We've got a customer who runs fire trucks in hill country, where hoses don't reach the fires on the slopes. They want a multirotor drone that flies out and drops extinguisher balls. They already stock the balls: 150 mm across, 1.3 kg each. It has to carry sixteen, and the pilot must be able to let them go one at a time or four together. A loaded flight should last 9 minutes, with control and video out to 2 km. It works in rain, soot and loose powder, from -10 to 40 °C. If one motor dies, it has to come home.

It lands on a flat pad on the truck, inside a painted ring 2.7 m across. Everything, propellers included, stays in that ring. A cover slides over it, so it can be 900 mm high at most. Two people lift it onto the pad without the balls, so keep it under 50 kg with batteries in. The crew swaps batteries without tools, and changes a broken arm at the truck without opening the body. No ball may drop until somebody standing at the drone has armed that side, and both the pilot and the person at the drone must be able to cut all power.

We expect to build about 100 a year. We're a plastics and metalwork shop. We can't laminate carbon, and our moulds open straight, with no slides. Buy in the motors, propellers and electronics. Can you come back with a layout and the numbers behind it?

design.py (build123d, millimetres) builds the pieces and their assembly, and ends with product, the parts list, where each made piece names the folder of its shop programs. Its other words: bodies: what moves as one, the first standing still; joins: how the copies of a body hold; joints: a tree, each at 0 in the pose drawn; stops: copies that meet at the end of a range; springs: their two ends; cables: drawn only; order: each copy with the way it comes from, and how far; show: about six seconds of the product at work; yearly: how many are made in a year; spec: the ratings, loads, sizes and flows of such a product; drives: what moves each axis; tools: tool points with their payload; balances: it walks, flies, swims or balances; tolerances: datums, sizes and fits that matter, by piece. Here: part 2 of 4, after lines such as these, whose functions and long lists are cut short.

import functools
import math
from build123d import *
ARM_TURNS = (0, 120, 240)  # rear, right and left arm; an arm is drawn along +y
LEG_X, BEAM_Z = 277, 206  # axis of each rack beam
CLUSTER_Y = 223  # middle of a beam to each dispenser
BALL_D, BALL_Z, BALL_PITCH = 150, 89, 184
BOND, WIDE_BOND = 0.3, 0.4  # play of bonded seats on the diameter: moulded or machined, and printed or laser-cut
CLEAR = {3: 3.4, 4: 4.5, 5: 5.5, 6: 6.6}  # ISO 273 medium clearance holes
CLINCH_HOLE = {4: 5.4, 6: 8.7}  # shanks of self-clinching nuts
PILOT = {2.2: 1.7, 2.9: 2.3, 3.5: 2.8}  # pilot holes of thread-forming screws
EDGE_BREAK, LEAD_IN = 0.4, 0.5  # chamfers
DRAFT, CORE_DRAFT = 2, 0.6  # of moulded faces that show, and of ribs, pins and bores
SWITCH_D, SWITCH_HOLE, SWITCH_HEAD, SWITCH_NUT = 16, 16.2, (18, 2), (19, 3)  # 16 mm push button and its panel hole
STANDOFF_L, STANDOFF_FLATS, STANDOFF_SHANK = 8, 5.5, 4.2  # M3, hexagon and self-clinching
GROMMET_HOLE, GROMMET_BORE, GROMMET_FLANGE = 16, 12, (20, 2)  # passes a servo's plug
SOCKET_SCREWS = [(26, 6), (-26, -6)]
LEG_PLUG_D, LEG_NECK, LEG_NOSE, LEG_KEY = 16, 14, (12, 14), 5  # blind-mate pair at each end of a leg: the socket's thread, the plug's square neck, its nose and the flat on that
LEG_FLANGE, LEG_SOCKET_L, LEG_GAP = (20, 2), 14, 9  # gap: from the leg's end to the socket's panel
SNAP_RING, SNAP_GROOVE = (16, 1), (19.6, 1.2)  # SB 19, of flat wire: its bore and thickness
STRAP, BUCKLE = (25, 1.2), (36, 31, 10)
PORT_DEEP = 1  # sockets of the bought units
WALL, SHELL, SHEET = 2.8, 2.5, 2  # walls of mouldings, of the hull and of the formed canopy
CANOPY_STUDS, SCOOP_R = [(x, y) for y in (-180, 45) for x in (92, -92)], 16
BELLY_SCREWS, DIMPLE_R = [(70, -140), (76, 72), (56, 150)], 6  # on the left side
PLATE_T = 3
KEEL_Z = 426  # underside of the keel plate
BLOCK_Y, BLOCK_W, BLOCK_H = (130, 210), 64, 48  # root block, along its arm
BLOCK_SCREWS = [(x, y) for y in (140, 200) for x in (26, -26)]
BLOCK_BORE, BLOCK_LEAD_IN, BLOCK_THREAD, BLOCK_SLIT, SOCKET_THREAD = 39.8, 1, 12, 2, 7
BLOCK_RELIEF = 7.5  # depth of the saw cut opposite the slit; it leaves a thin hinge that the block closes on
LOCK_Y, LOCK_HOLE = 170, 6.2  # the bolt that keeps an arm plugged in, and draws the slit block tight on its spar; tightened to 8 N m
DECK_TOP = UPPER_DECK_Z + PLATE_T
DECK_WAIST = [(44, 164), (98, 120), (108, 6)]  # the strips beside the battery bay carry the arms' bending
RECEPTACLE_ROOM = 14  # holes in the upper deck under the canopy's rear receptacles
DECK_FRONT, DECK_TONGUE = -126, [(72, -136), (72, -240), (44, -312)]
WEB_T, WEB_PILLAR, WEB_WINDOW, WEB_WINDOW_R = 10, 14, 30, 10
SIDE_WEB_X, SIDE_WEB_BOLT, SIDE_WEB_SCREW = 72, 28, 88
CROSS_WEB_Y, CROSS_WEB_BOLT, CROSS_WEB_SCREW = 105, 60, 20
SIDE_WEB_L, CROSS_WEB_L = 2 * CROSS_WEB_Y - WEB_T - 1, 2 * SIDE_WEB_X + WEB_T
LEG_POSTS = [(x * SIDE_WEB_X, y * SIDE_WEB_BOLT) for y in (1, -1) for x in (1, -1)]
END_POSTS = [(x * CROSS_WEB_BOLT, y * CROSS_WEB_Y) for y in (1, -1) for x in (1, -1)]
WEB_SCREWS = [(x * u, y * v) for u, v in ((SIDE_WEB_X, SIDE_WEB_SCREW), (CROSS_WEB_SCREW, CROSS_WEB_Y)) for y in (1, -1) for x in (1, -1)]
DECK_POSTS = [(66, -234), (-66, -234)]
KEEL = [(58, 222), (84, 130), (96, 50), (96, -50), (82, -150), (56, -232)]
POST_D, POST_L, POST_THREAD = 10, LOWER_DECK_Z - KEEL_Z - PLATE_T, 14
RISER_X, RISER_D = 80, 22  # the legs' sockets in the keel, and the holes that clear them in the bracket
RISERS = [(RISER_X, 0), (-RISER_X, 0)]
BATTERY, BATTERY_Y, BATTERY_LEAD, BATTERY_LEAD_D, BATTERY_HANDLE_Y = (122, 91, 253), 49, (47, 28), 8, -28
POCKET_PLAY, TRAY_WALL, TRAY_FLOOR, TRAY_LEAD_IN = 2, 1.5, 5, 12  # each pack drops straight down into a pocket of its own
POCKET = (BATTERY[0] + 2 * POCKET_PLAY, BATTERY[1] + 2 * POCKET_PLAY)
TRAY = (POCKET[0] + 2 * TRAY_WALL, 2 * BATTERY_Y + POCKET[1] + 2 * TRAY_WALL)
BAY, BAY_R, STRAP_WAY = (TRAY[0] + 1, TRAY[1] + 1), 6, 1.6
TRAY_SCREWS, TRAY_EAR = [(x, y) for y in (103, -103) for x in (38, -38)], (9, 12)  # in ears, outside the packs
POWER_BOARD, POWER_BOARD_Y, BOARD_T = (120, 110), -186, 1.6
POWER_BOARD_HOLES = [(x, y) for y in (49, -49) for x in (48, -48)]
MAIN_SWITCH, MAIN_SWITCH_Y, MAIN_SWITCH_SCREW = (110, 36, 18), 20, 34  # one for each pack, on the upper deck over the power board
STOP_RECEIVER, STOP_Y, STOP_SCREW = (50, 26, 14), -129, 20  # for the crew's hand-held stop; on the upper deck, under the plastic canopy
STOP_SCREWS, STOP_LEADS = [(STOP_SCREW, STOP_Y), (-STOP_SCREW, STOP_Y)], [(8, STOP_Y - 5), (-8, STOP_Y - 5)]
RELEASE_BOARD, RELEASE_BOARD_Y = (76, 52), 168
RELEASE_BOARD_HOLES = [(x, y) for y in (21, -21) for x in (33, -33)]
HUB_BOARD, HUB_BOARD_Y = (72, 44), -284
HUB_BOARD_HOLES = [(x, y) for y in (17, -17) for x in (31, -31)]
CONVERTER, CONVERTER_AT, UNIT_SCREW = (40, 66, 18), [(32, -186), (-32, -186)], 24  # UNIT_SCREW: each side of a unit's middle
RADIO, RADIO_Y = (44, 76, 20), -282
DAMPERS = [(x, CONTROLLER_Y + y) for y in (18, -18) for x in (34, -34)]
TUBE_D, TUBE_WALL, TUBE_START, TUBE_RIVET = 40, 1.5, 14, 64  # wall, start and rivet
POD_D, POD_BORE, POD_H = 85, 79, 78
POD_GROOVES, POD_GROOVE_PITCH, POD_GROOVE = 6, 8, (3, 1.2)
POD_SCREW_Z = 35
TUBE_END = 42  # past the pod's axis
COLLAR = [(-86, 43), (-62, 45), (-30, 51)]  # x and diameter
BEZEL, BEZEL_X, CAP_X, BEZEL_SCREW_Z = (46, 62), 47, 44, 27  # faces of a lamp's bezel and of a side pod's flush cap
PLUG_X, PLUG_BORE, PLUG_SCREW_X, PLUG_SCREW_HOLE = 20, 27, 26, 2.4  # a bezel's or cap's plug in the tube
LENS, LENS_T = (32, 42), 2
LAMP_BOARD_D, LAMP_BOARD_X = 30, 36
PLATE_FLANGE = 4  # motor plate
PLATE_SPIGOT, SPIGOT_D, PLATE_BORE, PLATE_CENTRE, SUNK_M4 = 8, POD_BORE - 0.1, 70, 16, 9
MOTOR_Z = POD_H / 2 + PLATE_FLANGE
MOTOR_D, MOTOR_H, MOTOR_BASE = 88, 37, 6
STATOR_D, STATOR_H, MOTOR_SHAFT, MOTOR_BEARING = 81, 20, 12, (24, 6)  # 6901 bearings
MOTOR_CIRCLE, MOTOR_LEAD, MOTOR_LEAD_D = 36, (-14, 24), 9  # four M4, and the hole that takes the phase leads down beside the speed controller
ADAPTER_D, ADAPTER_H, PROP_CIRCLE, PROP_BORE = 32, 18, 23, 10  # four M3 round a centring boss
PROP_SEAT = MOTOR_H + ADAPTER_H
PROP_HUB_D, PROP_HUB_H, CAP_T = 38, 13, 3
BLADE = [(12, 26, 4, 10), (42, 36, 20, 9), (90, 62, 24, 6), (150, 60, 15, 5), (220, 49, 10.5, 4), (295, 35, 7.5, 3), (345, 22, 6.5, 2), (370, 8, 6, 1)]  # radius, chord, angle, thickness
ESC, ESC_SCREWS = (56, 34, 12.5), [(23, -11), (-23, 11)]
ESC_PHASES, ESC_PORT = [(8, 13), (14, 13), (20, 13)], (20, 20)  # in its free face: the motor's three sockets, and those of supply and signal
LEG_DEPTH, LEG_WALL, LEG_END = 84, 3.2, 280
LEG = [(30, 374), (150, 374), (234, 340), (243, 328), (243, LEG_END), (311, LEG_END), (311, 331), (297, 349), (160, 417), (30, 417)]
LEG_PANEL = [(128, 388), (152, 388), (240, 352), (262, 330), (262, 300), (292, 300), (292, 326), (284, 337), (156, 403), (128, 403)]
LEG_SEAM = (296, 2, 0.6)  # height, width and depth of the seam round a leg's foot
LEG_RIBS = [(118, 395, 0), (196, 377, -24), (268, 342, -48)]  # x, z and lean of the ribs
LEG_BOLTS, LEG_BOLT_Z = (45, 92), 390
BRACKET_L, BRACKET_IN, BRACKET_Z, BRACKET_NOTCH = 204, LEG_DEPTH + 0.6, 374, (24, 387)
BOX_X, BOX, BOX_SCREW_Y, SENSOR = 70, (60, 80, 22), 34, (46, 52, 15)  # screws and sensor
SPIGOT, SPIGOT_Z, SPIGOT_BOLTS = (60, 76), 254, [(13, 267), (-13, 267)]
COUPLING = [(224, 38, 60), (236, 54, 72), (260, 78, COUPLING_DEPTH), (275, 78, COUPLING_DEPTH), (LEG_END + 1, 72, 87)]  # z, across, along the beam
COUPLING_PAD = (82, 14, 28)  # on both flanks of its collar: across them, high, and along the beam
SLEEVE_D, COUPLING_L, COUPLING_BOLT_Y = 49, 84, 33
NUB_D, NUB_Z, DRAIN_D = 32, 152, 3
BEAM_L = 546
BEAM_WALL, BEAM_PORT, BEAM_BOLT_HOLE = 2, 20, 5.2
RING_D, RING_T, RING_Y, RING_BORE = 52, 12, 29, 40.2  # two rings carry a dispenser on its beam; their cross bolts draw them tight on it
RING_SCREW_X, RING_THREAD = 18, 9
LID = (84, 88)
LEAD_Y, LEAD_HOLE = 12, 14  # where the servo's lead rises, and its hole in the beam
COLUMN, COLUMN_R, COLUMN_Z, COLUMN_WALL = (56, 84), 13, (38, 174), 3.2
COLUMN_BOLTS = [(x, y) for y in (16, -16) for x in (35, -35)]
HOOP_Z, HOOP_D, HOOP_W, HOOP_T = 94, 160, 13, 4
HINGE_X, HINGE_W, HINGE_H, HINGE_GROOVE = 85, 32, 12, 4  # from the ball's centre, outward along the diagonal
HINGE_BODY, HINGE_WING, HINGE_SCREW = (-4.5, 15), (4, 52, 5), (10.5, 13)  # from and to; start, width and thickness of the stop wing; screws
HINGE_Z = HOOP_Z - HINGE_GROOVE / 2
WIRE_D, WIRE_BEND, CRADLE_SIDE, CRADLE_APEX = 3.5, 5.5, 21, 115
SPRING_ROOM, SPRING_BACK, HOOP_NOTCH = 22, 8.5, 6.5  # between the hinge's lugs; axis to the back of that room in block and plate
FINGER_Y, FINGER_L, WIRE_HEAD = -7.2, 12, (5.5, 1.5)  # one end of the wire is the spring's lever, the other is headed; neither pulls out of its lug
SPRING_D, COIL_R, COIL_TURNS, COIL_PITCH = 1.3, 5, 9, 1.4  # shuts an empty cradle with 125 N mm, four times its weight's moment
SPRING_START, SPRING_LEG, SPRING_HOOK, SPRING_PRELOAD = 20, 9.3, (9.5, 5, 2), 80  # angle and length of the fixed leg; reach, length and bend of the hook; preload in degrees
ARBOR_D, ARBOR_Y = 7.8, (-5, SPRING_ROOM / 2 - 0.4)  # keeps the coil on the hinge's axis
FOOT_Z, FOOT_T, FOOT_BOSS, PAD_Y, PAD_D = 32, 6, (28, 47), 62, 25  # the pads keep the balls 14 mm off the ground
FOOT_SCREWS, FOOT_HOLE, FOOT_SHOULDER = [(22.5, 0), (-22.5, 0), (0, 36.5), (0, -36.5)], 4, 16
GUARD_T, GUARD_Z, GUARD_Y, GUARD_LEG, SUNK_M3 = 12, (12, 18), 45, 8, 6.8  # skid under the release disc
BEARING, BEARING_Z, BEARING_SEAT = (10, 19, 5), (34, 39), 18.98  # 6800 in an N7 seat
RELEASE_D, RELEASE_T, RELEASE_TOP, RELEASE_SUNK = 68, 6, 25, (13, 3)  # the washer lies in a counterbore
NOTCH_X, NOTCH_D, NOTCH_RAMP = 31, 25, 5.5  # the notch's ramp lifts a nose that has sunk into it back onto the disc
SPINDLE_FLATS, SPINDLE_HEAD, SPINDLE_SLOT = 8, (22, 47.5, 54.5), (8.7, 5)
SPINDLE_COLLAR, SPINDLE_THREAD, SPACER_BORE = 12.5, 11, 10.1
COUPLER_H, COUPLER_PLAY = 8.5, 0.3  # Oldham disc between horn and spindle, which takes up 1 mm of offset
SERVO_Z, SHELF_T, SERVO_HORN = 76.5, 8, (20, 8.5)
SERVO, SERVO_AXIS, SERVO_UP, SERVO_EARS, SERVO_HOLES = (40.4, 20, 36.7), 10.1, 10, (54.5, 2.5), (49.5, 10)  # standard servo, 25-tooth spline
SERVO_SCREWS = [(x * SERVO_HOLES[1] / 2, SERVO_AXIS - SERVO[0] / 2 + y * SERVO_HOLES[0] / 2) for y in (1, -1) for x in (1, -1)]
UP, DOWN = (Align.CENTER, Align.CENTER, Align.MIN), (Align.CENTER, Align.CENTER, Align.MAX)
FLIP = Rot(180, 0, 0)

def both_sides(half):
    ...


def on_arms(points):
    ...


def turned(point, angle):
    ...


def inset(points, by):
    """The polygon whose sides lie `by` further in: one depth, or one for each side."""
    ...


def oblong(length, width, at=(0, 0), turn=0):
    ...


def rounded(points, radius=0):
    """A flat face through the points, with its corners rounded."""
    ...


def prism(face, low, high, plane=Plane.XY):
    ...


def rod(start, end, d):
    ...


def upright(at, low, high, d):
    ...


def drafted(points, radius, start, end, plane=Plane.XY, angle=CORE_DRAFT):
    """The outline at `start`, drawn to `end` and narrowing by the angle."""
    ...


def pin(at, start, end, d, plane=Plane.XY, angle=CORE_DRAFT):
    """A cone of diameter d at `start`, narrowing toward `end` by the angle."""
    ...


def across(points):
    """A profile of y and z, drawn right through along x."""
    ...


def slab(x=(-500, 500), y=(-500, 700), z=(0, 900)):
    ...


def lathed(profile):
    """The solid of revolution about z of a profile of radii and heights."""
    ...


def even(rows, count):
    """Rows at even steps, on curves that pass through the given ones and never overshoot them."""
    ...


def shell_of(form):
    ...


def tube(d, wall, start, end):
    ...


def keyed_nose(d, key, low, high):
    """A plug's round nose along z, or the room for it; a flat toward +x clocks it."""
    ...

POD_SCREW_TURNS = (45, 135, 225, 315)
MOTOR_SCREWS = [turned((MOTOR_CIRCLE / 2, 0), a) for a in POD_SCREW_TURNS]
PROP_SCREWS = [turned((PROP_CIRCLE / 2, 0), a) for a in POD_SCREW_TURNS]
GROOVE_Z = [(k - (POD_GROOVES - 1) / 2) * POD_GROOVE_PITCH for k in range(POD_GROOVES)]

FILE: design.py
def make_pod_housing():
    with BuildPart() as housing:
        add(tube(POD_D, (POD_D - POD_BORE) / 2, -POD_H / 2, POD_H / 2))
        chamfer(housing.edges().filter_by(GeomType.CIRCLE), LEAD_IN)
        for z in GROOVE_Z:
            add(tube(POD_D + 2, POD_GROOVE[1] + 1, z - POD_GROOVE[0] / 2, z + POD_GROOVE[0] / 2), mode=Mode.SUBTRACT)
        add(rod((-50, 0, 0), (50, 0, 0), TUBE_D + BOND), mode=Mode.SUBTRACT)
        for side in (1, -1):
            add([rod((0, 0, side * POD_SCREW_Z), (*turned((50, 0), a), side * POD_SCREW_Z), CLEAR[3]) for a in POD_SCREW_TURNS], mode=Mode.SUBTRACT)
            add(rod((0, 0, side * BEZEL_SCREW_Z), (50, 0, side * BEZEL_SCREW_Z), 3), mode=Mode.SUBTRACT)
    return housing.part


def make_motor_plate():
    """Its motor face is z = 0; the spigot points down into the housing."""
    end, spigot = -PLATE_FLANGE - PLATE_SPIGOT, SPIGOT_D / 2
    with BuildPart() as plate:
        add(lathed([(0, 0), (POD_D / 2, 0), (POD_D / 2, -PLATE_FLANGE), (spigot, -PLATE_FLANGE), (spigot, end + LEAD_IN), (spigot - LEAD_IN, end), (PLATE_BORE / 2, end), (PLATE_BORE / 2, -PLATE_FLANGE), (0, -PLATE_FLANGE)]))
        add([upright((0, 0), end, 0, PLATE_CENTRE), upright(MOTOR_LEAD, end, 0, MOTOR_LEAD_D), *[upright(at, end, 0, 3) for at in ESC_SCREWS]], mode=Mode.SUBTRACT)
        with Locations(*[Pos(*at, -PLATE_FLANGE) * FLIP for at in MOTOR_SCREWS]):
            CounterSinkHole(CLEAR[4] / 2, SUNK_M4 / 2, PLATE_FLANGE, 90)
        z = POD_SCREW_Z - MOTOR_Z
        add([rod((*turned((30, 0), a), z), (*turned((50, 0), a), z), 3) for a in POD_SCREW_TURNS], mode=Mode.SUBTRACT)
    return plate.part


def collar_bore():
    return pin((0, 0), COLLAR[0][0], 0, TUBE_D + BOND, Plane.YZ, -CORE_DRAFT)


def make_pod_collar():
    with BuildPart() as collar:
        add(lathed([(0, COLLAR[0][0]), *[(d / 2, x) for x, d in COLLAR], (0, COLLAR[-1][0])]), rotation=(0, 90, 0))
        add([collar_bore(), upright((0, 0), -50, 50, POD_D + 0.1)], mode=Mode.SUBTRACT)
    return collar.part


def pod_cover(face):
    """Closes the tube's end, and keys the housing to the tube by a plug in it."""
    back, plug = TUBE_END + 0.3, TUBE_D - 2 * TUBE_WALL - 0.5
    with BuildPart() as cover:
        add(drafted(oblong(*BEZEL), 6, face, face - 15, Plane.YZ, -DRAFT))
        add([upright((0, 0), -50, 50, POD_D), drafted(inset(oblong(*BEZEL), WALL), 6 - WALL, back, face - 16, Plane.YZ, -DRAFT)], mode=Mode.SUBTRACT)
        add(pin((0, 0), TUBE_END + 1, PLUG_X, plug, Plane.YZ))
        chamfer(cover.edges().sort_by(Axis.X)[0], 0.8)
        add([rod((30, 0, z), (face, 0, z), CLEAR[3]) for z in (BEZEL_SCREW_Z, -BEZEL_SCREW_Z)], mode=Mode.SUBTRACT)
    return cover.part


def plug_core(floor):
    return pin((0, 0), floor, PLUG_X - 1, PLUG_BORE, Plane.YZ, -CORE_DRAFT)


def moulded_bezel():
    cover = pod_cover(BEZEL_X)
    with BuildPart() as bezel:
        add(cover)
        add([plug_core(LAMP_BOARD_X), pin((0, 0), LAMP_BOARD_X, BEZEL_X, LAMP_BOARD_D + 0.3, Plane.YZ, -1),
             drafted(inset(oblong(*LENS), -0.2), 3, BEZEL_X - LENS_T, BEZEL_X + 1, Plane.YZ, -DRAFT)], mode=Mode.SUBTRACT)
    return bezel.part


def moulded_cap():
    cover = pod_cover(CAP_X)
    with BuildPart() as cap:
        add(cover)
        add(plug_core(CAP_X - WALL), mode=Mode.SUBTRACT)
    return cap.part


def cross_drilled(moulding):
    with BuildPart() as cover:
        add(moulding)
        add(upright((PLUG_SCREW_X, 0), -20, 20, PILOT[2.2]), mode=Mode.SUBTRACT)
    return cover.part


def make_lamp_bezel():
    return cross_drilled(moulded_bezel())


def make_pod_cap():
    return cross_drilled(moulded_cap())


def make_lamp_lens():
    with BuildPart() as lens:
        with BuildSketch():
            RectangleRounded(*LENS, 3)
        extrude(amount=LENS_T)
    return lens.part


def make_lamp_board():
    with BuildPart() as board:
        Cylinder(LAMP_BOARD_D / 2, BOARD_T, align=UP)
    return board.part


def make_speed_controller():
    with BuildPart() as unit:
        with BuildSketch():
            RectangleRounded(*ESC[:2], 3)
            with Locations(*ESC_SCREWS):
                Circle(CLEAR[3] / 2, mode=Mode.SUBTRACT)
        extrude(amount=-ESC[2])
        with BuildSketch(Plane.XY.offset(-ESC[2])):
            with Locations(*ESC_PHASES):
                Circle(2.5)
            RectangleRounded(*ESC_PORT, 2)
        extrude(amount=PORT_DEEP, mode=Mode.SUBTRACT)
    return unit.part


def make_motor_base():
    outer, width = MOTOR_BEARING
    with BuildPart() as base:
        Cylinder(MOTOR_D / 2 - 1, MOTOR_BASE, align=UP)
        Cylinder(outer / 2 + 3, MOTOR_H - 6, align=UP)  # bearing tube
        add([upright((0, 0), 0, MOTOR_H, outer - 4), upright((0, 0), 0, 2 + width, outer), upright((0, 0), MOTOR_H - 6 - width, MOTOR_H, outer)], mode=Mode.SUBTRACT)
        add([upright(MOTOR_LEAD, 0, MOTOR_BASE, MOTOR_LEAD_D), *[upright(at, 0, MOTOR_BASE, 4) for at in MOTOR_SCREWS]], mode=Mode.SUBTRACT)
    return base.part


def make_motor_stator():
    with BuildPart() as stator:
        with BuildSketch(Plane.XY.offset(MOTOR_BASE + 3)):
            Circle(STATOR_D / 2)
            Circle(MOTOR_BEARING[0] / 2 + 3, mode=Mode.SUBTRACT)
            with PolarLocations(STATOR_D / 2 - 5, 18, 10):
                Rectangle(12, 2, mode=Mode.SUBTRACT)
        extrude(amount=STATOR_H)
    return stator.part


def make_motor_bearing():
    return tube(MOTOR_BEARING[0], (MOTOR_BEARING[0] - MOTOR_SHAFT) / 2, 0, MOTOR_BEARING[1])


def make_motor_bell():
    rim, shaft, web = MOTOR_D / 2, MOTOR_SHAFT / 2 - 0.02, MOTOR_H - 3
    gap, boss = STATOR_D / 2 + 0.4, PROP_BORE / 2 - 0.05
    with BuildPart() as bell:
        add(lathed([(0, 0.5), (shaft + 2, 0.5), (shaft + 2, 1.95), (shaft, 1.95), (shaft, web - 2.95), (shaft + 2, web - 2.95), (shaft + 2, web), (gap, web), (gap, MOTOR_BASE + 1),
                    (rim, MOTOR_BASE + 1), (rim, MOTOR_H - 1), (rim - 1, MOTOR_H), (ADAPTER_D / 2 + 2, MOTOR_H), (ADAPTER_D / 2, MOTOR_H + 4), (ADAPTER_D / 2, PROP_SEAT),
                    (boss, PROP_SEAT), (boss, PROP_SEAT + 5.5), (boss - 0.5, PROP_SEAT + 6), (0, PROP_SEAT + 6)]))
        with BuildSketch(Plane.XY.offset(web)):  # air windows between six spokes
            with PolarLocations(30, 6):
                RectangleRounded(15, 20, 4)
        extrude(amount=3, mode=Mode.SUBTRACT)
        add([upright(at, PROP_SEAT - 11, PROP_SEAT, 3) for at in PROP_SCREWS], mode=Mode.SUBTRACT)
    return bell.part


def propeller(hand):
    """Blows down when it turns anticlockwise (hand 1) or clockwise (-1), seen from above. The hub's middle is the origin."""
    sections = []
    for radius, chord, angle, thick in even(BLADE, 14):
        at = lambda along, up: Vector(radius, hand * along * chord, up * thick).rotate(Axis.X, hand * angle)
        sections.append(Wire([Edge.make_spline([at(-0.52, 0), at(-0.2, 0.42), at(0.2, 0.6), at(0.42, 0.36), at(0.48, 0)]), Edge.make_spline([at(0.48, 0), at(0.38, -0.3), at(0, -0.36), at(-0.52, 0)])]))
    blade = Solid.make_loft(sections)
    with BuildPart() as prop:
        Cylinder(PROP_HUB_D / 2, PROP_HUB_H, rotation=(0, 0, 90))
        add([blade, Rot(0, 0, 180) * blade])
        add([upright((0, 0), -10, 10, PROP_BORE), *[upright(at, -10, 10, 3.2) for at in PROP_SCREWS]], mode=Mode.SUBTRACT)
    return prop.part


def make_propeller_ccw():
    return propeller(1)


def make_propeller_cw():
    return propeller(-1)


def make_hub_cap():
    with BuildPart() as cap:
        with BuildSketch():
            Circle(ADAPTER_D / 2 + 1)
            Circle(PROP_BORE / 2, mode=Mode.SUBTRACT)
            with Locations(*PROP_SCREWS):
                Circle(CLEAR[3] / 2, mode=Mode.SUBTRACT)
        extrude(amount=CAP_T)
    return cap.part


# ================================================================ legs and beams
def make_leg_bracket():
    half = BRACKET_IN / 2
    with BuildPart() as bracket:
        with BuildSketch(Plane.YZ):
            with Locations((0, KEEL_Z - 50)):
                RectangleRounded(2 * (half + PLATE_T), 100, 2 * PLATE_T)
                RectangleRounded(2 * half, 100 - 2 * PLATE_T, PLATE_T, mode=Mode.SUBTRACT)
        extrude(amount=BRACKET_L / 2, both=True)
        add([slab(z=(0, BRACKET_Z)), slab(x=(-BRACKET_NOTCH[0] / 2, BRACKET_NOTCH[0] / 2), z=(0, BRACKET_NOTCH[1]))], mode=Mode.SUBTRACT)
        add([rod((side * x, -60, LEG_BOLT_Z), (side * x, 60, LEG_BOLT_Z), CLEAR[6]) for x in LEG_BOLTS for side in (1, -1)], mode=Mode.SUBTRACT)
        add([upright(at, KEEL_Z - PLATE_T, KEEL_Z, CLEAR[5]) for at in LEG_POSTS] + [upright(at, KEEL_Z - PLATE_T, KEEL_Z, RISER_D) for at in RISERS], mode=Mode.SUBTRACT)
    return bracket.part


@functools.cache
def leg_form():
    """The front half of the left leg, drawn from its seam y = 0 toward -y."""
    half, floor, roof, side, (seam, wide, deep) = LEG_DEPTH / 2, LEG[0][1], LEG[-1][1], Plane.XZ, LEG_SEAM
    spigot = oblong(SPIGOT[0], LEG_END + 8 - SPIGOT_Z, (LEG_X, (LEG_END + 8 + SPIGOT_Z) / 2))
    bolts = [((x, LEG_BOLT_Z), 6.3) for x in LEG_BOLTS] + [((LEG_X + x, z), 5.3) for x, z in SPIGOT_BOLTS]
    neck, ways = LEG_NECK + WIDE_BOND, [(RISER_X, floor), (RISER_X, roof), (LEG_X, SPIGOT_Z)]  # for the sensor's lead, and for the plugs that the halves close round

    def arch(wall):
        with BuildPart(mode=Mode.PRIVATE) as body:
            with BuildSketch(side) as outline:
                Polygon(*inset(LEG, wall), align=None)
                fillet(outline.vertices().filter_by(lambda v: v.X > LEG_BOLTS[1] and v.Y > LEG_END + 10), 16)
            extrude(amount=half - wall, taper=1)
            fillet(body.edges().group_by(Axis.Y)[0].filter_by(lambda e: e.center().Z > LEG_END + 10 and e.center().X > LEG_BOLTS[0]), 5 - wall)
        return body.part

    with BuildPart() as outer:
        add([arch(0), drafted(spigot, 2, 0, SPIGOT[1] / 2, side)])  # the spigot plugs into the coupling
        add([drafted(LEG_PANEL, 4, half - 1, half + 1, side, -20), slab(z=(seam - wide / 2, seam + wide / 2)) - arch(deep)], mode=Mode.SUBTRACT)
    with BuildPart() as room:
        add([arch(LEG_WALL), drafted(oblong(SPIGOT[0] - 2 * LEG_WALL, 40, (LEG_X, SPIGOT_Z + LEG_WALL + 20)), 0, 0, SPIGOT[1] / 2 - LEG_WALL, side)])
        # ribs, bolt bosses and the pad for the sensor box's screw
        add([*[drafted(oblong(2, 70, (x, z), lean), 0, half - 22, half, side, -CORE_DRAFT) for x, z, lean in LEG_RIBS], *[pin(at, -1, half, d + 5.6, side, -CORE_DRAFT) for at, d in bolts],
             drafted(oblong(5.7, 16, (BOX_X, floor + 3)), 2, BOX_SCREW_Y - 3, half, side, -CORE_DRAFT)], mode=Mode.SUBTRACT)
        add([*[pin(at, half + 1, -1, d, side, -CORE_DRAFT) for at, d in bolts], *[drafted(oblong(neck, 12, at), 0, 0, neck / 2, side) for at in ways]])
    return outer.part, room.part


def make_leg_front():
    shell = shell_of(leg_form())
    with BuildPart() as leg:
        add(shell)
        add(upright((BOX_X, -BOX_SCREW_Y), LEG[0][1] - 1, LEG[0][1] + 12, PILOT[2.9]), mode=Mode.SUBTRACT)
    return leg.part


def make_leg_back():
    front = make_leg_front()
    with BuildPart() as leg:
        add(front.mirror(Plane.XZ))
    return leg.part


def make_leg_plug():
    """Floats in the leg's wall, whose outside is z = 0, between two flanges."""
    (flange, thick), (d, length), wall = LEG_FLANGE, LEG_NOSE, LEG_WALL + WIDE_BOND
    with BuildPart() as plug:
        add(keyed_nose(d, LEG_KEY, thick, thick + length))
        chamfer(plug.edges().group_by(Axis.Z)[-1], LEAD_IN)
        Box(LEG_NECK, LEG_NECK, wall, align=DOWN)
        add([upright((0, 0), 0, thick, flange), upright((0, 0), -wall - thick, -wall, flange)])
    return plug.part


def make_leg_socket():
    """Its flange bears on the panel, z = 0."""
    (flange, thick), (d, length) = LEG_FLANGE, LEG_NOSE
    with BuildPart() as socket:
        add([upright((0, 0), 0, thick, flange), upright((0, 0), -LEG_SOCKET_L, 0, LEG_PLUG_D)])
        add(keyed_nose(d + BOND, LEG_KEY + BOND / 2, LEG_GAP - thick - length - 0.5, thick), mode=Mode.SUBTRACT)
    return socket.part


def make_sensor_box():
    """Hangs under a leg's root; its rim is z = 0."""
    length, width, height = BOX
    with BuildPart() as box:
        with BuildSketch():
            RectangleRounded(length, width, 7)
        extrude(amount=-height)
        chamfer(box.edges().group_by(Axis.Z)[0], 2)
        with BuildSketch():
            RectangleRounded(length - 6, SENSOR[1] + 4, 3)
        extrude(amount=3 - height, mode=Mode.SUBTRACT)
        add(upright((0, 0), -height, 0, 30), mode=Mode.SUBTRACT)  # window
        for side in (1, -1):
            add([upright((0, side * BOX_SCREW_Y), -height, 0, CLEAR[3]), upright((0, side * BOX_SCREW_Y), -height, -4, 7)], mode=Mode.SUBTRACT)
    return box.part


def downward_sensor(eye):
    with BuildPart() as unit:
        with BuildSketch():
            RectangleRounded(*SENSOR[:2], 3)
        extrude(amount=SENSOR[2])
        Cylinder(eye / 2, 2.5, align=DOWN)
    return unit.part


def make_radar_altimeter():
    return downward_sensor(29)


def make_aiming_camera():
    return downward_sensor(16)


SLEEVE_FLAT, PANEL_Z = SLEEVE_D + 2, SPIGOT_Z - LEG_GAP  # across the pads of the beam's bolts, at the seam; the face that carries the socket


@functools.cache
def coupling_form():
    """Half of the coupling between leg and beam, drawn from its seam y = 0 toward -y; two alike close round spigot, beam, socket and switch."""
    side, length, bolts = Plane.XZ, COUPLING_L / 2, SPIGOT_BOLTS

    def cup(wall):
        rows = [(z + wall * (z == COUPLING[0][0]), wide / 2 - 1.2 * wall, deep / 2 - 1.2 * wall) for z, wide, deep in COUPLING]
        body = Solid.make_loft([(Pos(0, 0, z) * rounded([(x + 0.3, 15), (-x - 0.3, 15), (0.02 * y - x, -y), (x - 0.02 * y, -y)], 8 - wall)).outer_wire() for z, x, y in rows], ruled=True)
        top = LEG_END - wall
        return body - across([(50, top + 0.9), (-50, top - 0.9), (-50, top + 20), (50, top + 20)])

    def nub(wall):
        floor = NUB_Z + 0.95 * wall
        return upright((0, 0), floor - 1, BEAM_Z - 10, NUB_D - 2 * wall) - across([(50, floor - 0.55), (-50, floor + 0.55), (-50, floor - 50), (50, floor - 50)])

    def neck(wall):
        return drafted(oblong(38 - 2 * wall, 26, (0, BEAM_Z + 13)), 0, 0, 29 - wall, side, 1)

    with BuildPart() as outer:
        add([cup(0), neck(0), nub(0), pin((0, BEAM_Z), 0, length, SLEEVE_D, side, 1), drafted(oblong(SLEEVE_FLAT, 12, (0, BEAM_Z)), 2, 0, length - 1, side)])
        add(drafted(oblong(*COUPLING_PAD[:2], (0, (COUPLING[2][0] + COUPLING[3][0]) / 2)), 1, 0, COUPLING_PAD[2] / 2, side, DRAFT))
        add(slab(y=(0, 100)), mode=Mode.SUBTRACT)
    with BuildPart() as room:
        add([cup(3), neck(3), nub(WALL)])
        add([pin(at, SPIGOT[1] / 2 - 1, 60, 11, side, -1) for at in bolts] + [drafted(oblong(100, 2.2, (0, SPIGOT_Z + 4)), 0, -20, 60, side, -CORE_DRAFT)], mode=Mode.SUBTRACT)
        # the socket's panel, and ribs that keep the switch's nut from turning
        add([drafted(oblong(100, PLATE_T - 1, (0, PANEL_Z - PLATE_T / 2)), 0, -20, 60, side, -CORE_DRAFT),
             *[drafted(oblong(8, 2, (x * (SWITCH_NUT[0] / 2 + 4.5), NUB_Z + 5)), 0, -1, 20, side, -CORE_DRAFT) for x in (1, -1)]], mode=Mode.SUBTRACT)
        add([upright((0, 0), PANEL_Z - PLATE_T - 1, PANEL_Z + 1, SWITCH_HOLE), drafted(oblong(SPIGOT[0] + 0.5, 50, (0, SPIGOT_Z + 24)), 0, 0, SPIGOT[1] / 2 + 0.1, side), pin((0, BEAM_Z), length + 1, -1, TUBE_D + BOND, side, -CORE_DRAFT),
             upright((0, 0), NUB_Z - 1, NUB_Z + 5, SWITCH_HOLE), *[upright((x * (SWITCH_HEAD[0] + DRAIN_D + 1) / 2, 0), NUB_Z - 1, NUB_Z + 7, DRAIN_D) for x in (1, -1)],
             *[pin(at, 60, 30, 5.1, side, -CORE_DRAFT) for at in bolts]])
    return outer.part, room.part


def make_coupling_half():
    shell = shell_of(coupling_form())
    with BuildPart() as coupling:
        add(shell)
        add(rod((-40, -COUPLING_BOLT_Y, BEAM_Z), (40, -COUPLING_BOLT_Y, BEAM_Z), BEAM_BOLT_HOLE), mode=Mode.SUBTRACT)
    return coupling.part


RING_PLACES = [side * y for y in (CLUSTER_Y - RING_Y, CLUSTER_Y + RING_Y) for side in (1, -1)]
BEAM_BOLTS = [COUPLING_BOLT_Y, -COUPLING_BOLT_Y, *RING_PLACES]
BEAM_LEADS = [side * (CLUSTER_Y - LEAD_Y) for side in (1, -1)]


def make_beam():
    with BuildPart() as beam:
        add(tube(TUBE_D, BEAM_WALL, -BEAM_L / 2, BEAM_L / 2), rotation=(-90, 0, 0))
        add([rod((-30, y, 0), (30, y, 0), BEAM_BOLT_HOLE) for y in BEAM_BOLTS], mode=Mode.SUBTRACT)
        add([upright((0, 0), 0, 30, BEAM_PORT)] + [upright((0, y), -30, 0, LEAD_HOLE) for y in (0, *BEAM_LEADS)], mode=Mode.SUBTRACT)
    return beam.part


# ================================================================ dispensers
POCKET_TURNS = (45, 135, 225, 315)
BALL_CIRCLE = BALL_PITCH / math.sqrt(2)
LID_TOP = COLUMN_Z[1] + PLATE_T
RING_SCREWS = [(x, y) for y in (RING_Y, -RING_Y) for x in (RING_SCREW_X, -RING_SCREW_X)]


def ring_outline():
    """Drawn flat about the beam's axis."""
    with BuildSketch() as outline:
        with BuildLine():
            ThreePointArc((RING_D / 2, 5), (0, RING_D / 2 + 1), (-RING_D / 2, 5))
            Polyline((-RING_D / 2, 5), (-RING_D / 2, LID_TOP - BEAM_Z), (RING_D / 2, LID_TOP - BEAM_Z), (RING_D / 2, 5))
        make_face()
        Circle(RING_BORE / 2, mode=Mode.SUBTRACT)
    return outline.face()


def make_beam_ring():
    outline, middle, foot = ring_outline(), RING_T / 2, LID_TOP - BEAM_Z
    with BuildPart() as ring:
        add(prism(outline, 0, RING_T))
        add([rod((-30, 0, middle), (30, 0, middle), BEAM_BOLT_HOLE), *[rod((x, foot, middle), (x, foot + RING_THREAD, middle), 4) for x in (RING_SCREW_X, -RING_SCREW_X)]], mode=Mode.SUBTRACT)
    return ring.part


def make_column_lid():
    return plate(rounded(oblong(*LID), 12), [(CLEAR[5], COLUMN_BOLTS), (CLEAR[4], RING_SCREWS), (GROMMET_HOLE, [(0, LEAD_Y)])])


COLUMN_SEAM, SHELF_Z = HOOP_Z + HOOP_T, SERVO_Z - SERVO_EARS[1]


def column_room(end):
    """The room above or below the servo's shelf."""
    start = SHELF_Z if end > SHELF_Z else SHELF_Z - 3
    return drafted(inset(oblong(*COLUMN), COLUMN_WALL + 0.5), COLUMN_R - COLUMN_WALL, start, end, angle=-CORE_DRAFT)


def column_bolt_pins(end):
    return [pin(at, (COLUMN_SEAM + COLUMN_Z[1]) / 2, end, 5.3, angle=-CORE_DRAFT) for at in COLUMN_BOLTS]


def make_column():
    low, top = COLUMN_Z
    with BuildPart() as lower_room:  # shelf for the servo and bosses for the foot
        add(column_room(low - 1))
        add([pin(at, low, SHELF_Z, 7.6, angle=-CORE_DRAFT) for at in FOOT_SCREWS] + [pin(at, SHELF_Z - SHELF_T, SHELF_Z, 7, angle=-1) for at in SERVO_SCREWS], mode=Mode.SUBTRACT)
        add([pin(at, low - 1, SHELF_Z - 4, PILOT[3.5] + 0.3) for at in FOOT_SCREWS])
    with BuildPart() as column:
        add([drafted(oblong(*COLUMN), COLUMN_R, COLUMN_SEAM, end) for end in COLUMN_Z])
        for x, y in COLUMN_BOLTS:
            add([pin((x, y), COLUMN_SEAM, top, 11.6), drafted(oblong(6, 4, (x - math.copysign(6.2, x), y)), 0, COLUMN_SEAM, top)])
        add([lower_room.part, column_room(top + 1), *column_bolt_pins(top + 1), *column_bolt_pins(COLUMN_SEAM - 1), *[upright(at, SHELF_Z - SHELF_T - 1, SHELF_Z + 1, PILOT[3.5]) for at in SERVO_SCREWS],
             drafted(oblong(SERVO[1] + 0.6, SERVO[0] + 0.6, (0, SERVO_AXIS - SERVO[0] / 2)), 0, SHELF_Z, SHELF_Z - SHELF_T - 1, angle=-CORE_DRAFT)], mode=Mode.SUBTRACT)
    return column.part

def make_hoop_plate():
    with BuildPart() as hoop:
        with BuildSketch() as outline:
            Rectangle(BALL_PITCH, BALL_PITCH)
            with PolarLocations(BALL_CIRCLE, 4, POCKET_TURNS[0]):
                Circle(HOOP_D / 2 + HOOP_W)
            with PolarLocations(BALL_CIRCLE + HINGE_X, 4, POCKET_TURNS[0]):
                RectangleRounded(2 * HINGE_BODY[1], HINGE_WING[1], 3)
            fillet(outline.vertices().filter_by(lambda v: min(abs(v.X), abs(v.Y)) < 1), 6)
            with PolarLocations(BALL_CIRCLE, 4, POCKET_TURNS[0]):
                Circle(HOOP_D / 2, mode=Mode.SUBTRACT)
            with PolarLocations(BALL_CIRCLE + HINGE_X - HOOP_NOTCH, 4, POCKET_TURNS[0]):
                RectangleRounded(4 * HOOP_NOTCH, SPRING_ROOM, 2, mode=Mode.SUBTRACT)
            RectangleRounded(COLUMN[0] + 0.6, COLUMN[1] + 0.6, COLUMN_R, mode=Mode.SUBTRACT)
            with Locations(*COLUMN_BOLTS):
                Circle(CLEAR[5] / 2, mode=Mode.SUBTRACT)
            with Locations(*[turned((BALL_CIRCLE + HINGE_X + HINGE_SCREW[0], side * HINGE_SCREW[1]), a) for a in POCKET_TURNS for side in (1, -1)]):
                Circle(CLEAR[3] / 2, mode=Mode.SUBTRACT)
        extrude(amount=HOOP_T)
    return hoop.part


def hinge_outline():
    half = [(HINGE_W / 2, HINGE_BODY[0]), (HINGE_W / 2, HINGE_WING[0]), (HINGE_WING[1] / 2, HINGE_WING[0]), (HINGE_WING[1] / 2, HINGE_BODY[1])]
    with BuildSketch() as outline:
        add(rounded([(x, y) for y, x in both_sides(half)], 2))
        RectangleRounded(2 * SPRING_BACK, SPRING_ROOM, 1, mode=Mode.SUBTRACT)
    return outline.face()


def make_hinge_block():
    """Its top, z = 0, lies against the hoop plate, which closes the groove; the wings stop the open cradle."""
    with BuildPart() as block:
        add(prism(hinge_outline(), -HINGE_H, 0))
        add([slab(y=sorted((side * HINGE_W / 2, side * 50)), z=(-HINGE_H, -HINGE_WING[2])) for side in (1, -1)], mode=Mode.SUBTRACT)
        with BuildSketch(Plane.XZ):
            SlotOverall(2 * HINGE_GROOVE, HINGE_GROOVE, rotation=90)
        extrude(amount=HINGE_W, both=True, mode=Mode.SUBTRACT)
        add([upright((HINGE_SCREW[0], side * HINGE_SCREW[1]), -HINGE_H, 0, 3) for side in (1, -1)], mode=Mode.SUBTRACT)
    return block.part


def cradle_corners():
    """Corners of the cradle's wire about the ball's centre, x outward, each with its bend radius: two bows that hug the ball, and a level nose."""
    reach, low = (BALL_D + WIRE_D) / 2, RELEASE_TOP + WIRE_D / 2 - BALL_Z
    ring = math.sqrt(reach**2 - low**2)
    spread = math.asin(ring / CRADLE_APEX)
    way, touch = Vector(math.cos(spread), math.sin(spread), 0), Vector(-ring * math.sin(spread), ring * math.cos(spread), low)
    hinge = Vector(HINGE_X, CRADLE_SIDE, HINGE_Z - BALL_Z)
    free = math.sqrt(hinge.length**2 - reach**2)
    tangent = ((hinge - touch).length ** 2 - free**2) / (2 * (free + (hinge - touch).dot(way)))
    bow = touch + way * tangent
    radius = tangent / math.tan(math.radians(way.get_angle(hinge - bow)) / 2)
    half, knee = [(hinge, WIRE_BEND), (bow, radius)], Vector(hinge.X, FINGER_Y, hinge.Z)
    finger = knee + Vector(bow.X - hinge.X, 0, bow.Z - hinge.Z).normalized() * FINGER_L
    head = Vector(hinge.X, WIRE_HEAD[1] + 0.3 - SPRING_ROOM / 2, hinge.Z)
    return [(finger, 0), (knee, WIRE_BEND), *half, (Vector(-CRADLE_APEX, 0, low), WIRE_BEND), *[(Vector(p.X, -p.Y, p.Z), r) for p, r in reversed(half)], (head, 0)]


def bent_path(corners):
    """Straights and arcs through corners (point, bend radius)."""
    edges, at = [], corners[0][0]
    for (before, _), (corner, radius), (after, _) in zip(corners, corners[1:], corners[2:]):
        back, on = (before - corner).normalized(), (after - corner).normalized()
        run = radius / math.tan(math.radians(back.get_angle(on)) / 2)
        edges += [Edge.make_line(at, corner + back * run), Edge.make_tangent_arc(corner + back * run, -back, corner + on * run)]
        at = corner + on * run
    return [*edges, Edge.make_line(at, corners[-1][0])]


def make_cradle():
    path = Wire(bent_path(cradle_corners()))
    with BuildPart() as cradle:
        with BuildSketch(Plane(path @ 0, z_dir=path % 0)):
            Circle(WIRE_D / 2)
        sweep(path=path)
        add(rod(path @ 1, path @ 1 - Vector(0, WIRE_HEAD[1], 0), WIRE_HEAD[0]))
    return cradle.part


def spring_layout():
    """About the hinge's axis, drawn as z: the coil's sweep in degrees and its length, and the length of the leg that carries the hook."""
    (tip, _), (knee, _), *_ = cradle_corners()
    reach = SPRING_HOOK[0]
    hook = math.atan2(tip.Z - knee.Z, tip.X - knee.X) + math.asin((WIRE_D + SPRING_D) / 2 / reach)
    turn = 360 * COIL_TURNS + (math.degrees(hook - math.acos(COIL_R / reach)) - SPRING_START) % 360
    return turn, COIL_PITCH * turn / 360, math.sqrt(reach**2 - COIL_R**2)


def spring_legs():
    """Corners of the fixed leg and of the hooked one, each from the coil outward; the coil ends at z = 0."""
    turn, length, leg = spring_layout()
    fixed, hooked = Rot(0, 0, SPRING_START), Rot(0, 0, SPRING_START + turn)
    return [[(place * Pos(COIL_R, y, z)).position for y, z in points] for place, points in ((fixed, [(0, -length), (-SPRING_LEG, -length)]), (hooked, [(0, 0), (leg, 0), (leg, SPRING_HOOK[1])]))]


def make_cradle_spring():
    (start, tip), (end, corner, hook) = spring_legs()
    paths = [Wire([Edge.make_line(start, tip)]), Wire(bent_path([(end, 0), (corner, SPRING_HOOK[2]), (hook, 0)]))]
    coil = tube(2 * COIL_R + SPRING_D + 0.04, SPRING_D + 0.04, start.Z - SPRING_D / 2 - 0.02, SPRING_D / 2 + 0.02)
    with BuildPart() as spring:
        add(coil)
        for path in paths:
            with BuildSketch(Plane(path @ 0, z_dir=path % 0)):
                Circle(SPRING_D / 2)
            sweep(path=path)
    return spring.part


def make_spring_arbor():
    """Along z, with its slot toward +x. It is bonded astride the cradle's wire, whose finger lies in that slot."""
    slot = WIRE_D + 0.2
    with BuildPart() as arbor:
        with BuildSketch():
            Circle(ARBOR_D / 2)
            with Locations((ARBOR_D / 2, 0)):
                SlotCenterToCenter(ARBOR_D, slot, mode=Mode.SUBTRACT)
        extrude(amount=ARBOR_Y[1] - ARBOR_Y[0])
    return arbor.part


def make_ball():
    with BuildPart() as ball:
        Sphere(BALL_D / 2)
    return ball.part


def foot_outline():
    with BuildSketch() as outline:
        RectangleRounded(*COLUMN, COLUMN_R)
        SlotCenterToCenter(2 * PAD_Y, PAD_D, rotation=90)
        fillet(outline.vertices().filter_by(lambda v: abs(abs(v.Y) - COLUMN[1] / 2) < 0.1 and abs(v.X) < PAD_D / 2 + 0.1), 2)
    return outline.face()


def make_column_foot():
    """The bearings lie between a shoulder and a snap ring."""
    outline, deck, groove = foot_outline(), FOOT_Z + FOOT_T, BEARING_Z[1] + BEARING[2]
    with BuildPart() as foot:
        add([prism(outline, FOOT_Z, deck), upright((0, 0), FOOT_Z, FOOT_BOSS[1], FOOT_BOSS[0])])
        add([upright((0, 0), FOOT_Z, FOOT_BOSS[1], FOOT_SHOULDER), upright((0, 0), BEARING_Z[0], FOOT_BOSS[1], BEARING_SEAT), upright((0, 0), groove, groove + SNAP_GROOVE[1], SNAP_GROOVE[0])], mode=Mode.SUBTRACT)
        chamfer(foot.edges().group_by(Axis.Z)[-1].sort_by(SortBy.RADIUS)[0], EDGE_BREAK)
        add([upright(at, FOOT_Z, deck, FOOT_HOLE) for at in FOOT_SCREWS] + [upright((0, side * y), FOOT_Z, deck, d) for y, d in ((PAD_Y, 6), (GUARD_Y, 3)) for side in (1, -1)], mode=Mode.SUBTRACT)
    return foot.part


def make_snap_ring():
    with BuildPart() as ring:
        add(tube(SNAP_GROOVE[0], (SNAP_GROOVE[0] - SNAP_RING[0]) / 2, 0, SNAP_RING[1]))
        Box(SNAP_GROOVE[0], 5, SNAP_RING[1], align=(Align.MIN, Align.CENTER, Align.MIN), mode=Mode.SUBTRACT)
    return ring.part


def guard_outline():
    """Drawn flat, at its height in the aircraft."""
    (low, high), inner, outer = GUARD_Z, GUARD_Y - GUARD_LEG / 2, GUARD_Y + GUARD_LEG / 2
    with BuildSketch() as outline:
        Polygon(*both_sides([(outer, low), (outer, FOOT_Z), (inner, FOOT_Z), (inner, high)]), align=None)
        fillet(outline.vertices().group_by(Axis.Y)[1], 4)
    return outline.face()


def make_disc_guard():
    outline = guard_outline()
    with BuildPart() as guard:
        add(prism(outline, 0, GUARD_T))
        with Locations(*[Pos(side * GUARD_Y, GUARD_Z[0], GUARD_T / 2) * Rot(90, 0, 0) for side in (1, -1)]):
            CounterSinkHole(CLEAR[3] / 2, SUNK_M3 / 2, FOOT_Z, 90)
    return guard.part


def make_ground_pad():
    with BuildPart() as pad:
        Cone(PAD_D / 2 - 2, PAD_D / 2, FOOT_Z, align=DOWN)
        Cylinder(3, 10, align=UP)
    return pad.part


WASHER_Z = RELEASE_TOP - RELEASE_T + RELEASE_SUNK[1]
SPINDLE_END, SPINDLE_FLATS_END, SPINDLE_SEAT = WASHER_Z + 0.6, RELEASE_TOP + 1, BEARING_Z[1] + BEARING[2]


def make_release_spindle():
    head, under, top = SPINDLE_HEAD
    shank, collar = BEARING[0] / 2, SPINDLE_COLLAR / 2
    with BuildPart() as spindle:
        add(lathed([(0, SPINDLE_END), (shank - EDGE_BREAK, SPINDLE_END), (shank, SPINDLE_END + EDGE_BREAK), (shank, SPINDLE_SEAT), (collar, SPINDLE_SEAT), (collar, under), (head / 2, under), (head / 2, top), (0, top)]))
        add(slab(y=(-SPINDLE_SLOT[0] / 2, SPINDLE_SLOT[0] / 2), z=(top - SPINDLE_SLOT[1], top)), mode=Mode.SUBTRACT)
        add([slab(x=sorted((side * SPINDLE_FLATS / 2, side * 10)), z=(0, SPINDLE_FLATS_END)) for side in (1, -1)], mode=Mode.SUBTRACT)
        add(upright((0, 0), SPINDLE_END, SPINDLE_END + SPINDLE_THREAD, 4), mode=Mode.SUBTRACT)
    return spindle.part


def make_spindle_spacer():
    return tube(SPINDLE_COLLAR, (SPINDLE_COLLAR - SPACER_BORE) / 2, RELEASE_TOP, BEARING_Z[0])


def make_drive_coupler():
    """Stands on the spindle's head, z = 0. Its tongue slides in that head's slot, and the servo's horn at right angles to it."""
    deep, tongue, slot = SPINDLE_SLOT[1], (SPINDLE_SLOT[0] - COUPLER_PLAY) / 2, (SERVO_HORN[1] + COUPLER_PLAY) / 2
    with BuildPart() as coupler:
        add(upright((0, 0), 0.5 - deep, COUPLER_H, SPINDLE_HEAD[0]))
        for side in (1, -1):
            add(across([(side * y, z) for y, z in ((tongue, 0), (tongue, 1.5 - deep), (tongue - 1, 0.5 - deep), (20, 0.5 - deep), (20, 0))]), mode=Mode.SUBTRACT)
        with BuildSketch(Plane.XZ):
            Polygon(*both_sides([(slot + 1, COUPLER_H), (slot, COUPLER_H - 1), (slot, COUPLER_H - deep)]), align=None)
        extrude(amount=SPINDLE_HEAD[0], both=True, mode=Mode.SUBTRACT)
    return coupler.part


def disc_outline():
    with BuildSketch(mode=Mode.PRIVATE) as hole:
        Circle(BEARING[0] / 2 + 0.15)
        Rectangle(SPINDLE_FLATS + 0.3, 20, mode=Mode.INTERSECT)
    with BuildSketch() as outline:
        Circle(RELEASE_D / 2)
        add(hole.sketch, mode=Mode.SUBTRACT)
        with Locations((NOTCH_X, 0)):
            Circle(NOTCH_D / 2, mode=Mode.SUBTRACT)
    return outline.face()


def make_release_disc():
    outline = disc_outline()
    with BuildPart() as disc:
        add(prism(outline, 0, RELEASE_T))
        with Locations((NOTCH_X, 0, RELEASE_T)):
            Cone(NOTCH_D / 2, NOTCH_D / 2 + NOTCH_RAMP, NOTCH_RAMP, align=DOWN, mode=Mode.SUBTRACT)
        Cylinder(RELEASE_SUNK[0] / 2, RELEASE_SUNK[1], align=UP, mode=Mode.SUBTRACT)
    return disc.part


def make_servo_case():
    """The ears' underside is z = 0, the output's axis z; the case's longer end lies at -x."""
    length, width, height = SERVO
    middle = SERVO_AXIS - length / 2
    with BuildPart() as case:
        with BuildSketch(Plane.XY.offset(SERVO_UP)):
            with Locations((middle, 0)):
                RectangleRounded(length, width, 1)
        extrude(amount=-height)
        with BuildSketch():
            with Locations((middle, 0)):
                RectangleRounded(SERVO_EARS[0], width, 1.6)
                with GridLocations(*SERVO_HOLES, 2, 2):
                    Circle(2, mode=Mode.SUBTRACT)
        extrude(amount=SERVO_EARS[1])
        add([upright((0, 0), SERVO_UP, SERVO_UP + 1.6, 13), upright((-8, 0), SERVO_UP, SERVO_UP + 1.6, 10)])
        add(upright((0, 0), SERVO_UP - 0.4, SERVO_UP + 1.6, 6), mode=Mode.SUBTRACT)
    return case.part


def make_servo_output():
    """Spline with its bar horn and screw."""
    with BuildPart() as output:
        add(upright((0, 0), SERVO_UP - 0.4, SERVO_UP + 8, 5.9))
        with BuildSketch(Plane.XY.offset(SERVO_UP + 2.1)):
            SlotOverall(*SERVO_HORN)
        extrude(amount=4.5)
    return output.part


def make_bearing_inner():
    return tube(12.9, (12.9 - BEARING[0]) / 2, 0, BEARING[2])


def make_bearing_outer():
    return tube(BEARING[1], (BEARING[1] - 13.3) / 2, 0, BEARING[2])


# ================================================================ frame and electrics
def deck_outline(front):
    lobe = [turned((x, BLOCK_Y[1]), ARM_TURNS[2]) for x in (-BLOCK_W / 2, BLOCK_W / 2)]
    return rounded(both_sides([(BLOCK_W / 2, BLOCK_Y[1]), *DECK_WAIST, *lobe, (110, DECK_FRONT), *front]), 4) - rounded(oblong(*BAY), BAY_R)


def plate(outline, holes, windows=()):
    """A frame plate on z = 0, with holes as (diameter, places) and windows as (size, places)."""
    with BuildPart() as sheet:
        with BuildSketch():
            add(outline)
            for d, places in holes:
                with Locations(*places):
                    Circle(d / 2, mode=Mode.SUBTRACT)
            for size, places in windows:
                with Locations(*places):
                    RectangleRounded(*size, 4, mode=Mode.SUBTRACT)
        extrude(amount=PLATE_T)
    return sheet.part


KEEL_NUTS = both_sides(BELLY_SCREWS)
POWER_STANDOFFS = [(x, POWER_BOARD_Y + y) for x, y in POWER_BOARD_HOLES]
RELEASE_STANDOFFS = [(x, RELEASE_BOARD_Y + y) for x, y in RELEASE_BOARD_HOLES]
HUB_STANDOFFS = [(x, HUB_BOARD_Y + y) for x, y in HUB_BOARD_HOLES]
UNIT_SCREWS = [(x, y + side * UNIT_SCREW) for x, y in CONVERTER_AT for side in (1, -1)] + [(side * UNIT_SCREW, RADIO_Y) for side in (1, -1)]
MAIN_SWITCH_SCREWS = [(x * MAIN_SWITCH_SCREW, POWER_BOARD_Y + y * MAIN_SWITCH_Y) for y in (1, -1) for x in (1, -1)]
DECK_SCREWS = on_arms(BLOCK_SCREWS) + WEB_SCREWS + DECK_POSTS


def make_upper_deck():
    holes = [(CLEAR[5], DECK_SCREWS + LEG_POSTS + END_POSTS), (CLEAR[6], on_arms([(0, LOCK_Y)])), (CLEAR[3], MAIN_SWITCH_SCREWS + STOP_SCREWS), (8, STOP_LEADS), (RECEPTACLE_ROOM, CANOPY_STUDS[2:])]
    return plate(deck_outline(DECK_TONGUE[:2]), holes, [((48, 84), [(0, POWER_BOARD_Y)]), ((22, 80), both_sides([(53, POWER_BOARD_Y)]))])


def make_lower_deck():
    holes = [(CLEAR[5], DECK_SCREWS + LEG_POSTS + END_POSTS), (CLINCH_HOLE[6], on_arms([(0, LOCK_Y)])), (CLEAR[3], POWER_STANDOFFS + UNIT_SCREWS), (STANDOFF_SHANK, HUB_STANDOFFS)]
    return plate(deck_outline(DECK_TONGUE), holes, [((30, 70), [(0, POWER_BOARD_Y)]), ((64, 16), [(0, -251)]), ((30, 34), [(0, HUB_BOARD_Y)])])


def make_keel_plate():
    holes = [(CLEAR[5], LEG_POSTS + END_POSTS), (CLINCH_HOLE[4], KEEL_NUTS), (SWITCH_HOLE, RISERS), (CLEAR[4], DAMPERS), (CLEAR[3], RELEASE_STANDOFFS + TRAY_SCREWS)]
    windows = [((100, 60), [(0, 0)]), ((52, 50), [(0, 72), (0, -72)]), ((40, 96), [(0, -168)]), ((44, 80), [(0, 164)])]
    return plate(rounded(both_sides(KEEL), 10), holes, windows)


def web_outline(length, bolt, screw):
    """Drawn flat; a window lies between each two pillars."""
    pillars = sorted((-bolt, -screw, screw, bolt))
    with BuildSketch() as outline:
        Rectangle(length, BLOCK_H)
        for left, right in zip(pillars, pillars[1:]):
            with Locations(((left + right) / 2, 0)):
                RectangleRounded(right - left - WEB_PILLAR, WEB_WINDOW, WEB_WINDOW_R, mode=Mode.SUBTRACT)
    return outline.face()


def web(length, bolt, screw):
    outline, edge, middle = web_outline(length, bolt, screw), BLOCK_H / 2, WEB_T / 2
    with BuildPart() as wall:
        add(prism(outline, 0, WEB_T))
        for side in (1, -1):
            add(rod((side * bolt, -edge, middle), (side * bolt, edge, middle), CLEAR[5]), mode=Mode.SUBTRACT)
            add([rod((x, side * edge, middle), (x, side * (edge - BLOCK_THREAD), middle), 5) for x in (screw, -screw)], mode=Mode.SUBTRACT)
    return wall.part


def make_side_web():
    return web(SIDE_WEB_L, SIDE_WEB_BOLT, SIDE_WEB_SCREW)


def make_cross_web():
    return web(CROSS_WEB_L, CROSS_WEB_BOLT, CROSS_WEB_SCREW)


def block_outline():
    with BuildSketch() as outline:
        with Locations((0, LOCK_Y)):
            Rectangle(BLOCK_W, BLOCK_Y[1] - BLOCK_Y[0])
            with GridLocations(BLOCK_W, 0, 2, 1):
                RectangleRounded(16, 44, 7.5, mode=Mode.SUBTRACT)
    return outline.face()


def make_root_block():
    """The spar plugs into its bore, along y."""
    outline = block_outline()
    with BuildPart() as block:
        add(prism(outline, -BLOCK_H / 2, BLOCK_H / 2))
        add(rod((0, BLOCK_Y[0], 0), (0, BLOCK_Y[1], 0), BLOCK_BORE), mode=Mode.SUBTRACT)
        chamfer(block.edges().filter_by(GeomType.CIRCLE).sort_by(Axis.Y)[-1], BLOCK_LEAD_IN)
        add([upright((0, LOCK_Y), -30, 30, LOCK_HOLE), slab(x=(0, BLOCK_W), z=(-BLOCK_SLIT / 2, BLOCK_SLIT / 2))], mode=Mode.SUBTRACT)
        add(slab(x=(-BLOCK_W, BLOCK_RELIEF - BLOCK_W / 2), z=(-BLOCK_SLIT / 2, BLOCK_SLIT / 2)), mode=Mode.SUBTRACT)
        add([upright(at, side * BLOCK_H / 2, side * (BLOCK_H / 2 - BLOCK_THREAD), 5) for at in BLOCK_SCREWS for side in (1, -1)], mode=Mode.SUBTRACT)
        add([rod((x, BLOCK_Y[0], z), (x, BLOCK_Y[0] + SOCKET_THREAD, z), 3) for x, z in SOCKET_SCREWS], mode=Mode.SUBTRACT)
    return block.part


def post(length):
    with BuildPart() as bar:
        Cylinder(POST_D / 2, length, align=UP)
        chamfer(bar.edges().filter_by(GeomType.CIRCLE), EDGE_BREAK)
        add([upright((0, 0), 0, POST_THREAD, 5), upright((0, 0), length - POST_THREAD, length, 5)], mode=Mode.SUBTRACT)
    return bar.part


def make_frame_post():
    return post(POST_L)


def make_deck_post():
    return post(BLOCK_H)


def make_battery_tray():
    """A cage from the keel up through both decks. Its smooth walls guide the packs; a strap runs round each and under the floor."""
    height, pockets, strap = DECK_TOP - KEEL_Z - PLATE_T, [(0, BATTERY_Y), (0, -BATTERY_Y)], STRAP[0] + 2
    with BuildPart() as tray:
        with BuildSketch():
            RectangleRounded(*TRAY, 4 + TRAY_WALL)
        extrude(amount=height)
        with BuildSketch():
            with Locations(*TRAY_SCREWS):
                RectangleRounded(TRAY_EAR[0], TRAY_EAR[0] + 4, 2)
                Circle(PILOT[2.9] / 2, mode=Mode.SUBTRACT)
        extrude(amount=TRAY_EAR[1])
        for at in pockets:
            pocket = oblong(*POCKET, at)
            add([prism(rounded(pocket, 4), TRAY_FLOOR, height), drafted(pocket, 4, height - TRAY_LEAD_IN, height, angle=-2)], mode=Mode.SUBTRACT)
        with BuildSketch():
            with Locations(*pockets):
                with GridLocations(0, POCKET[1] / 2 + 10, 1, 2):
                    RectangleRounded(BATTERY[0] - 20, 20, 6)
                with GridLocations(BATTERY[0] + POCKET_PLAY, 0, 2, 1):
                    Rectangle(POCKET_PLAY, strap)
        extrude(amount=TRAY_FLOOR, mode=Mode.SUBTRACT)
        with Locations(*pockets):
            Box(POCKET[0], strap, STRAP_WAY, align=UP, mode=Mode.SUBTRACT)
        # windows for the cooling air, whose round ends catch no pack
        for plane, places, width in ((Plane.XZ, (-30, 30), 44), (Plane.YZ, (-BATTERY_Y, BATTERY_Y), 62)):
            with BuildSketch(plane):
                with Locations(*[(x, height / 2) for x in places]):
                    SlotOverall(height - 50, width, rotation=90)
            extrude(amount=TRAY[1], both=True, mode=Mode.SUBTRACT)
    return tray.part


def make_battery():
    """A pack in heat-shrink sleeving, with a webbing handle; its leads leave on top."""
    length, width, height = BATTERY
    with BuildPart() as pack:
        with BuildSketch():
            RectangleRounded(length, width, 6)
        extrude(amount=height)
        chamfer(pack.edges().group_by(Axis.Z)[0], 2)
        with BuildSketch(Plane.XZ.offset(-BATTERY_HANDLE_Y)):
            with Locations((0, height)):
                RectangleRounded(70, 56, 10)
                RectangleRounded(64, 50, 7, mode=Mode.SUBTRACT)
        extrude(amount=8, both=True)
        with Locations((*BATTERY_LEAD, height)):
            Box(22, 14, 4, align=UP)
    return pack.part


def make_battery_strap():
    """Drawn tight round a pack, whose underside is z = 0, and the floor under it."""
    (width, thick), low, high = STRAP, STRAP_WAY - TRAY_FLOOR, BATTERY[2]
    with BuildPart() as strap:
        with BuildSketch(Plane.XZ):
            with Locations((0, (low + high) / 2)):
                RectangleRounded(BATTERY[0] + 2 * thick, high - low + 2 * thick, thick)
                Rectangle(BATTERY[0], high - low, mode=Mode.SUBTRACT)
        extrude(amount=width / 2, both=True)
        with Locations((0, 0, high)):
            Box(*BUCKLE, align=UP)
    return strap.part


def ports(size, z, share=0.7):
    """A row of sockets in each side of a case."""
    length, width = size[:2]
    return [Pos(*at, z) * Solid.make_box(*box).moved(Pos(*[-v / 2 for v in box])) for side in (1, -1)
            for at, box in (((side * length / 2, 0), (2 * PORT_DEEP, share * width, 9)), ((0, side * width / 2), (share * length, 2 * PORT_DEEP, 9)))]


def make_main_switch():
    """A pack plugs into its top, at +x; its output and its enable leads leave underneath."""
    length, width, height = MAIN_SWITCH
    with BuildPart() as unit:
        with BuildSketch():
            RectangleRounded(length, width, 3)
        extrude(amount=height)
        with Locations((-14, 0, height)):
            with GridLocations(0, 6, 1, 5):
                Box(length - 28, 3, 8, mode=Mode.SUBTRACT)
        with Locations((BATTERY_LEAD[0] - 3, 0, height)):
            Box(20, 12, 2 * PORT_DEEP, mode=Mode.SUBTRACT)
        add([upright((side * MAIN_SWITCH_SCREW, 0), 0, 6, 3) for side in (1, -1)], mode=Mode.SUBTRACT)
    return unit.part


def make_stop_receiver():
    """Stands on the upper deck; its leads leave underneath."""
    with BuildPart() as unit:
        with BuildSketch():
            RectangleRounded(*STOP_RECEIVER[:2], 3)
        extrude(amount=STOP_RECEIVER[2])
        add([upright((side * STOP_SCREW, 0), 0, 6, 3) for side in (1, -1)], mode=Mode.SUBTRACT)
    return unit.part


def bare_board(size, holes):
    with BuildPart() as board:
        with BuildSketch():
            RectangleRounded(*size, 3)
            with Locations(*holes):
                Circle(1.6, mode=Mode.SUBTRACT)
        extrude(amount=BOARD_T)
    return board.part


def make_power_board():
    return bare_board(POWER_BOARD, POWER_BOARD_HOLES)


def make_release_board():
    return bare_board(RELEASE_BOARD, RELEASE_BOARD_HOLES)


def make_hub_board():
    return bare_board(HUB_BOARD, HUB_BOARD_HOLES)


def cased_unit(size):
    """A finned aluminium case that hangs from z = 0 by two M3 screws."""
    with BuildPart() as unit:
        with BuildSketch():
            RectangleRounded(*size[:2], 3)
        extrude(amount=-size[2])
        with Locations((0, 0, -size[2])):
            with GridLocations(6, 0, 5, 1):
                Box(3, size[1], 6, mode=Mode.SUBTRACT)
        add([*[upright((0, side * UNIT_SCREW), -6, 0, 3) for side in (1, -1)], *ports(size, -CONVERTER[2] / 2)], mode=Mode.SUBTRACT)
    return unit.part


def make_converter():
    return cased_unit(CONVERTER)


def make_radio():
    return cased_unit(RADIO)
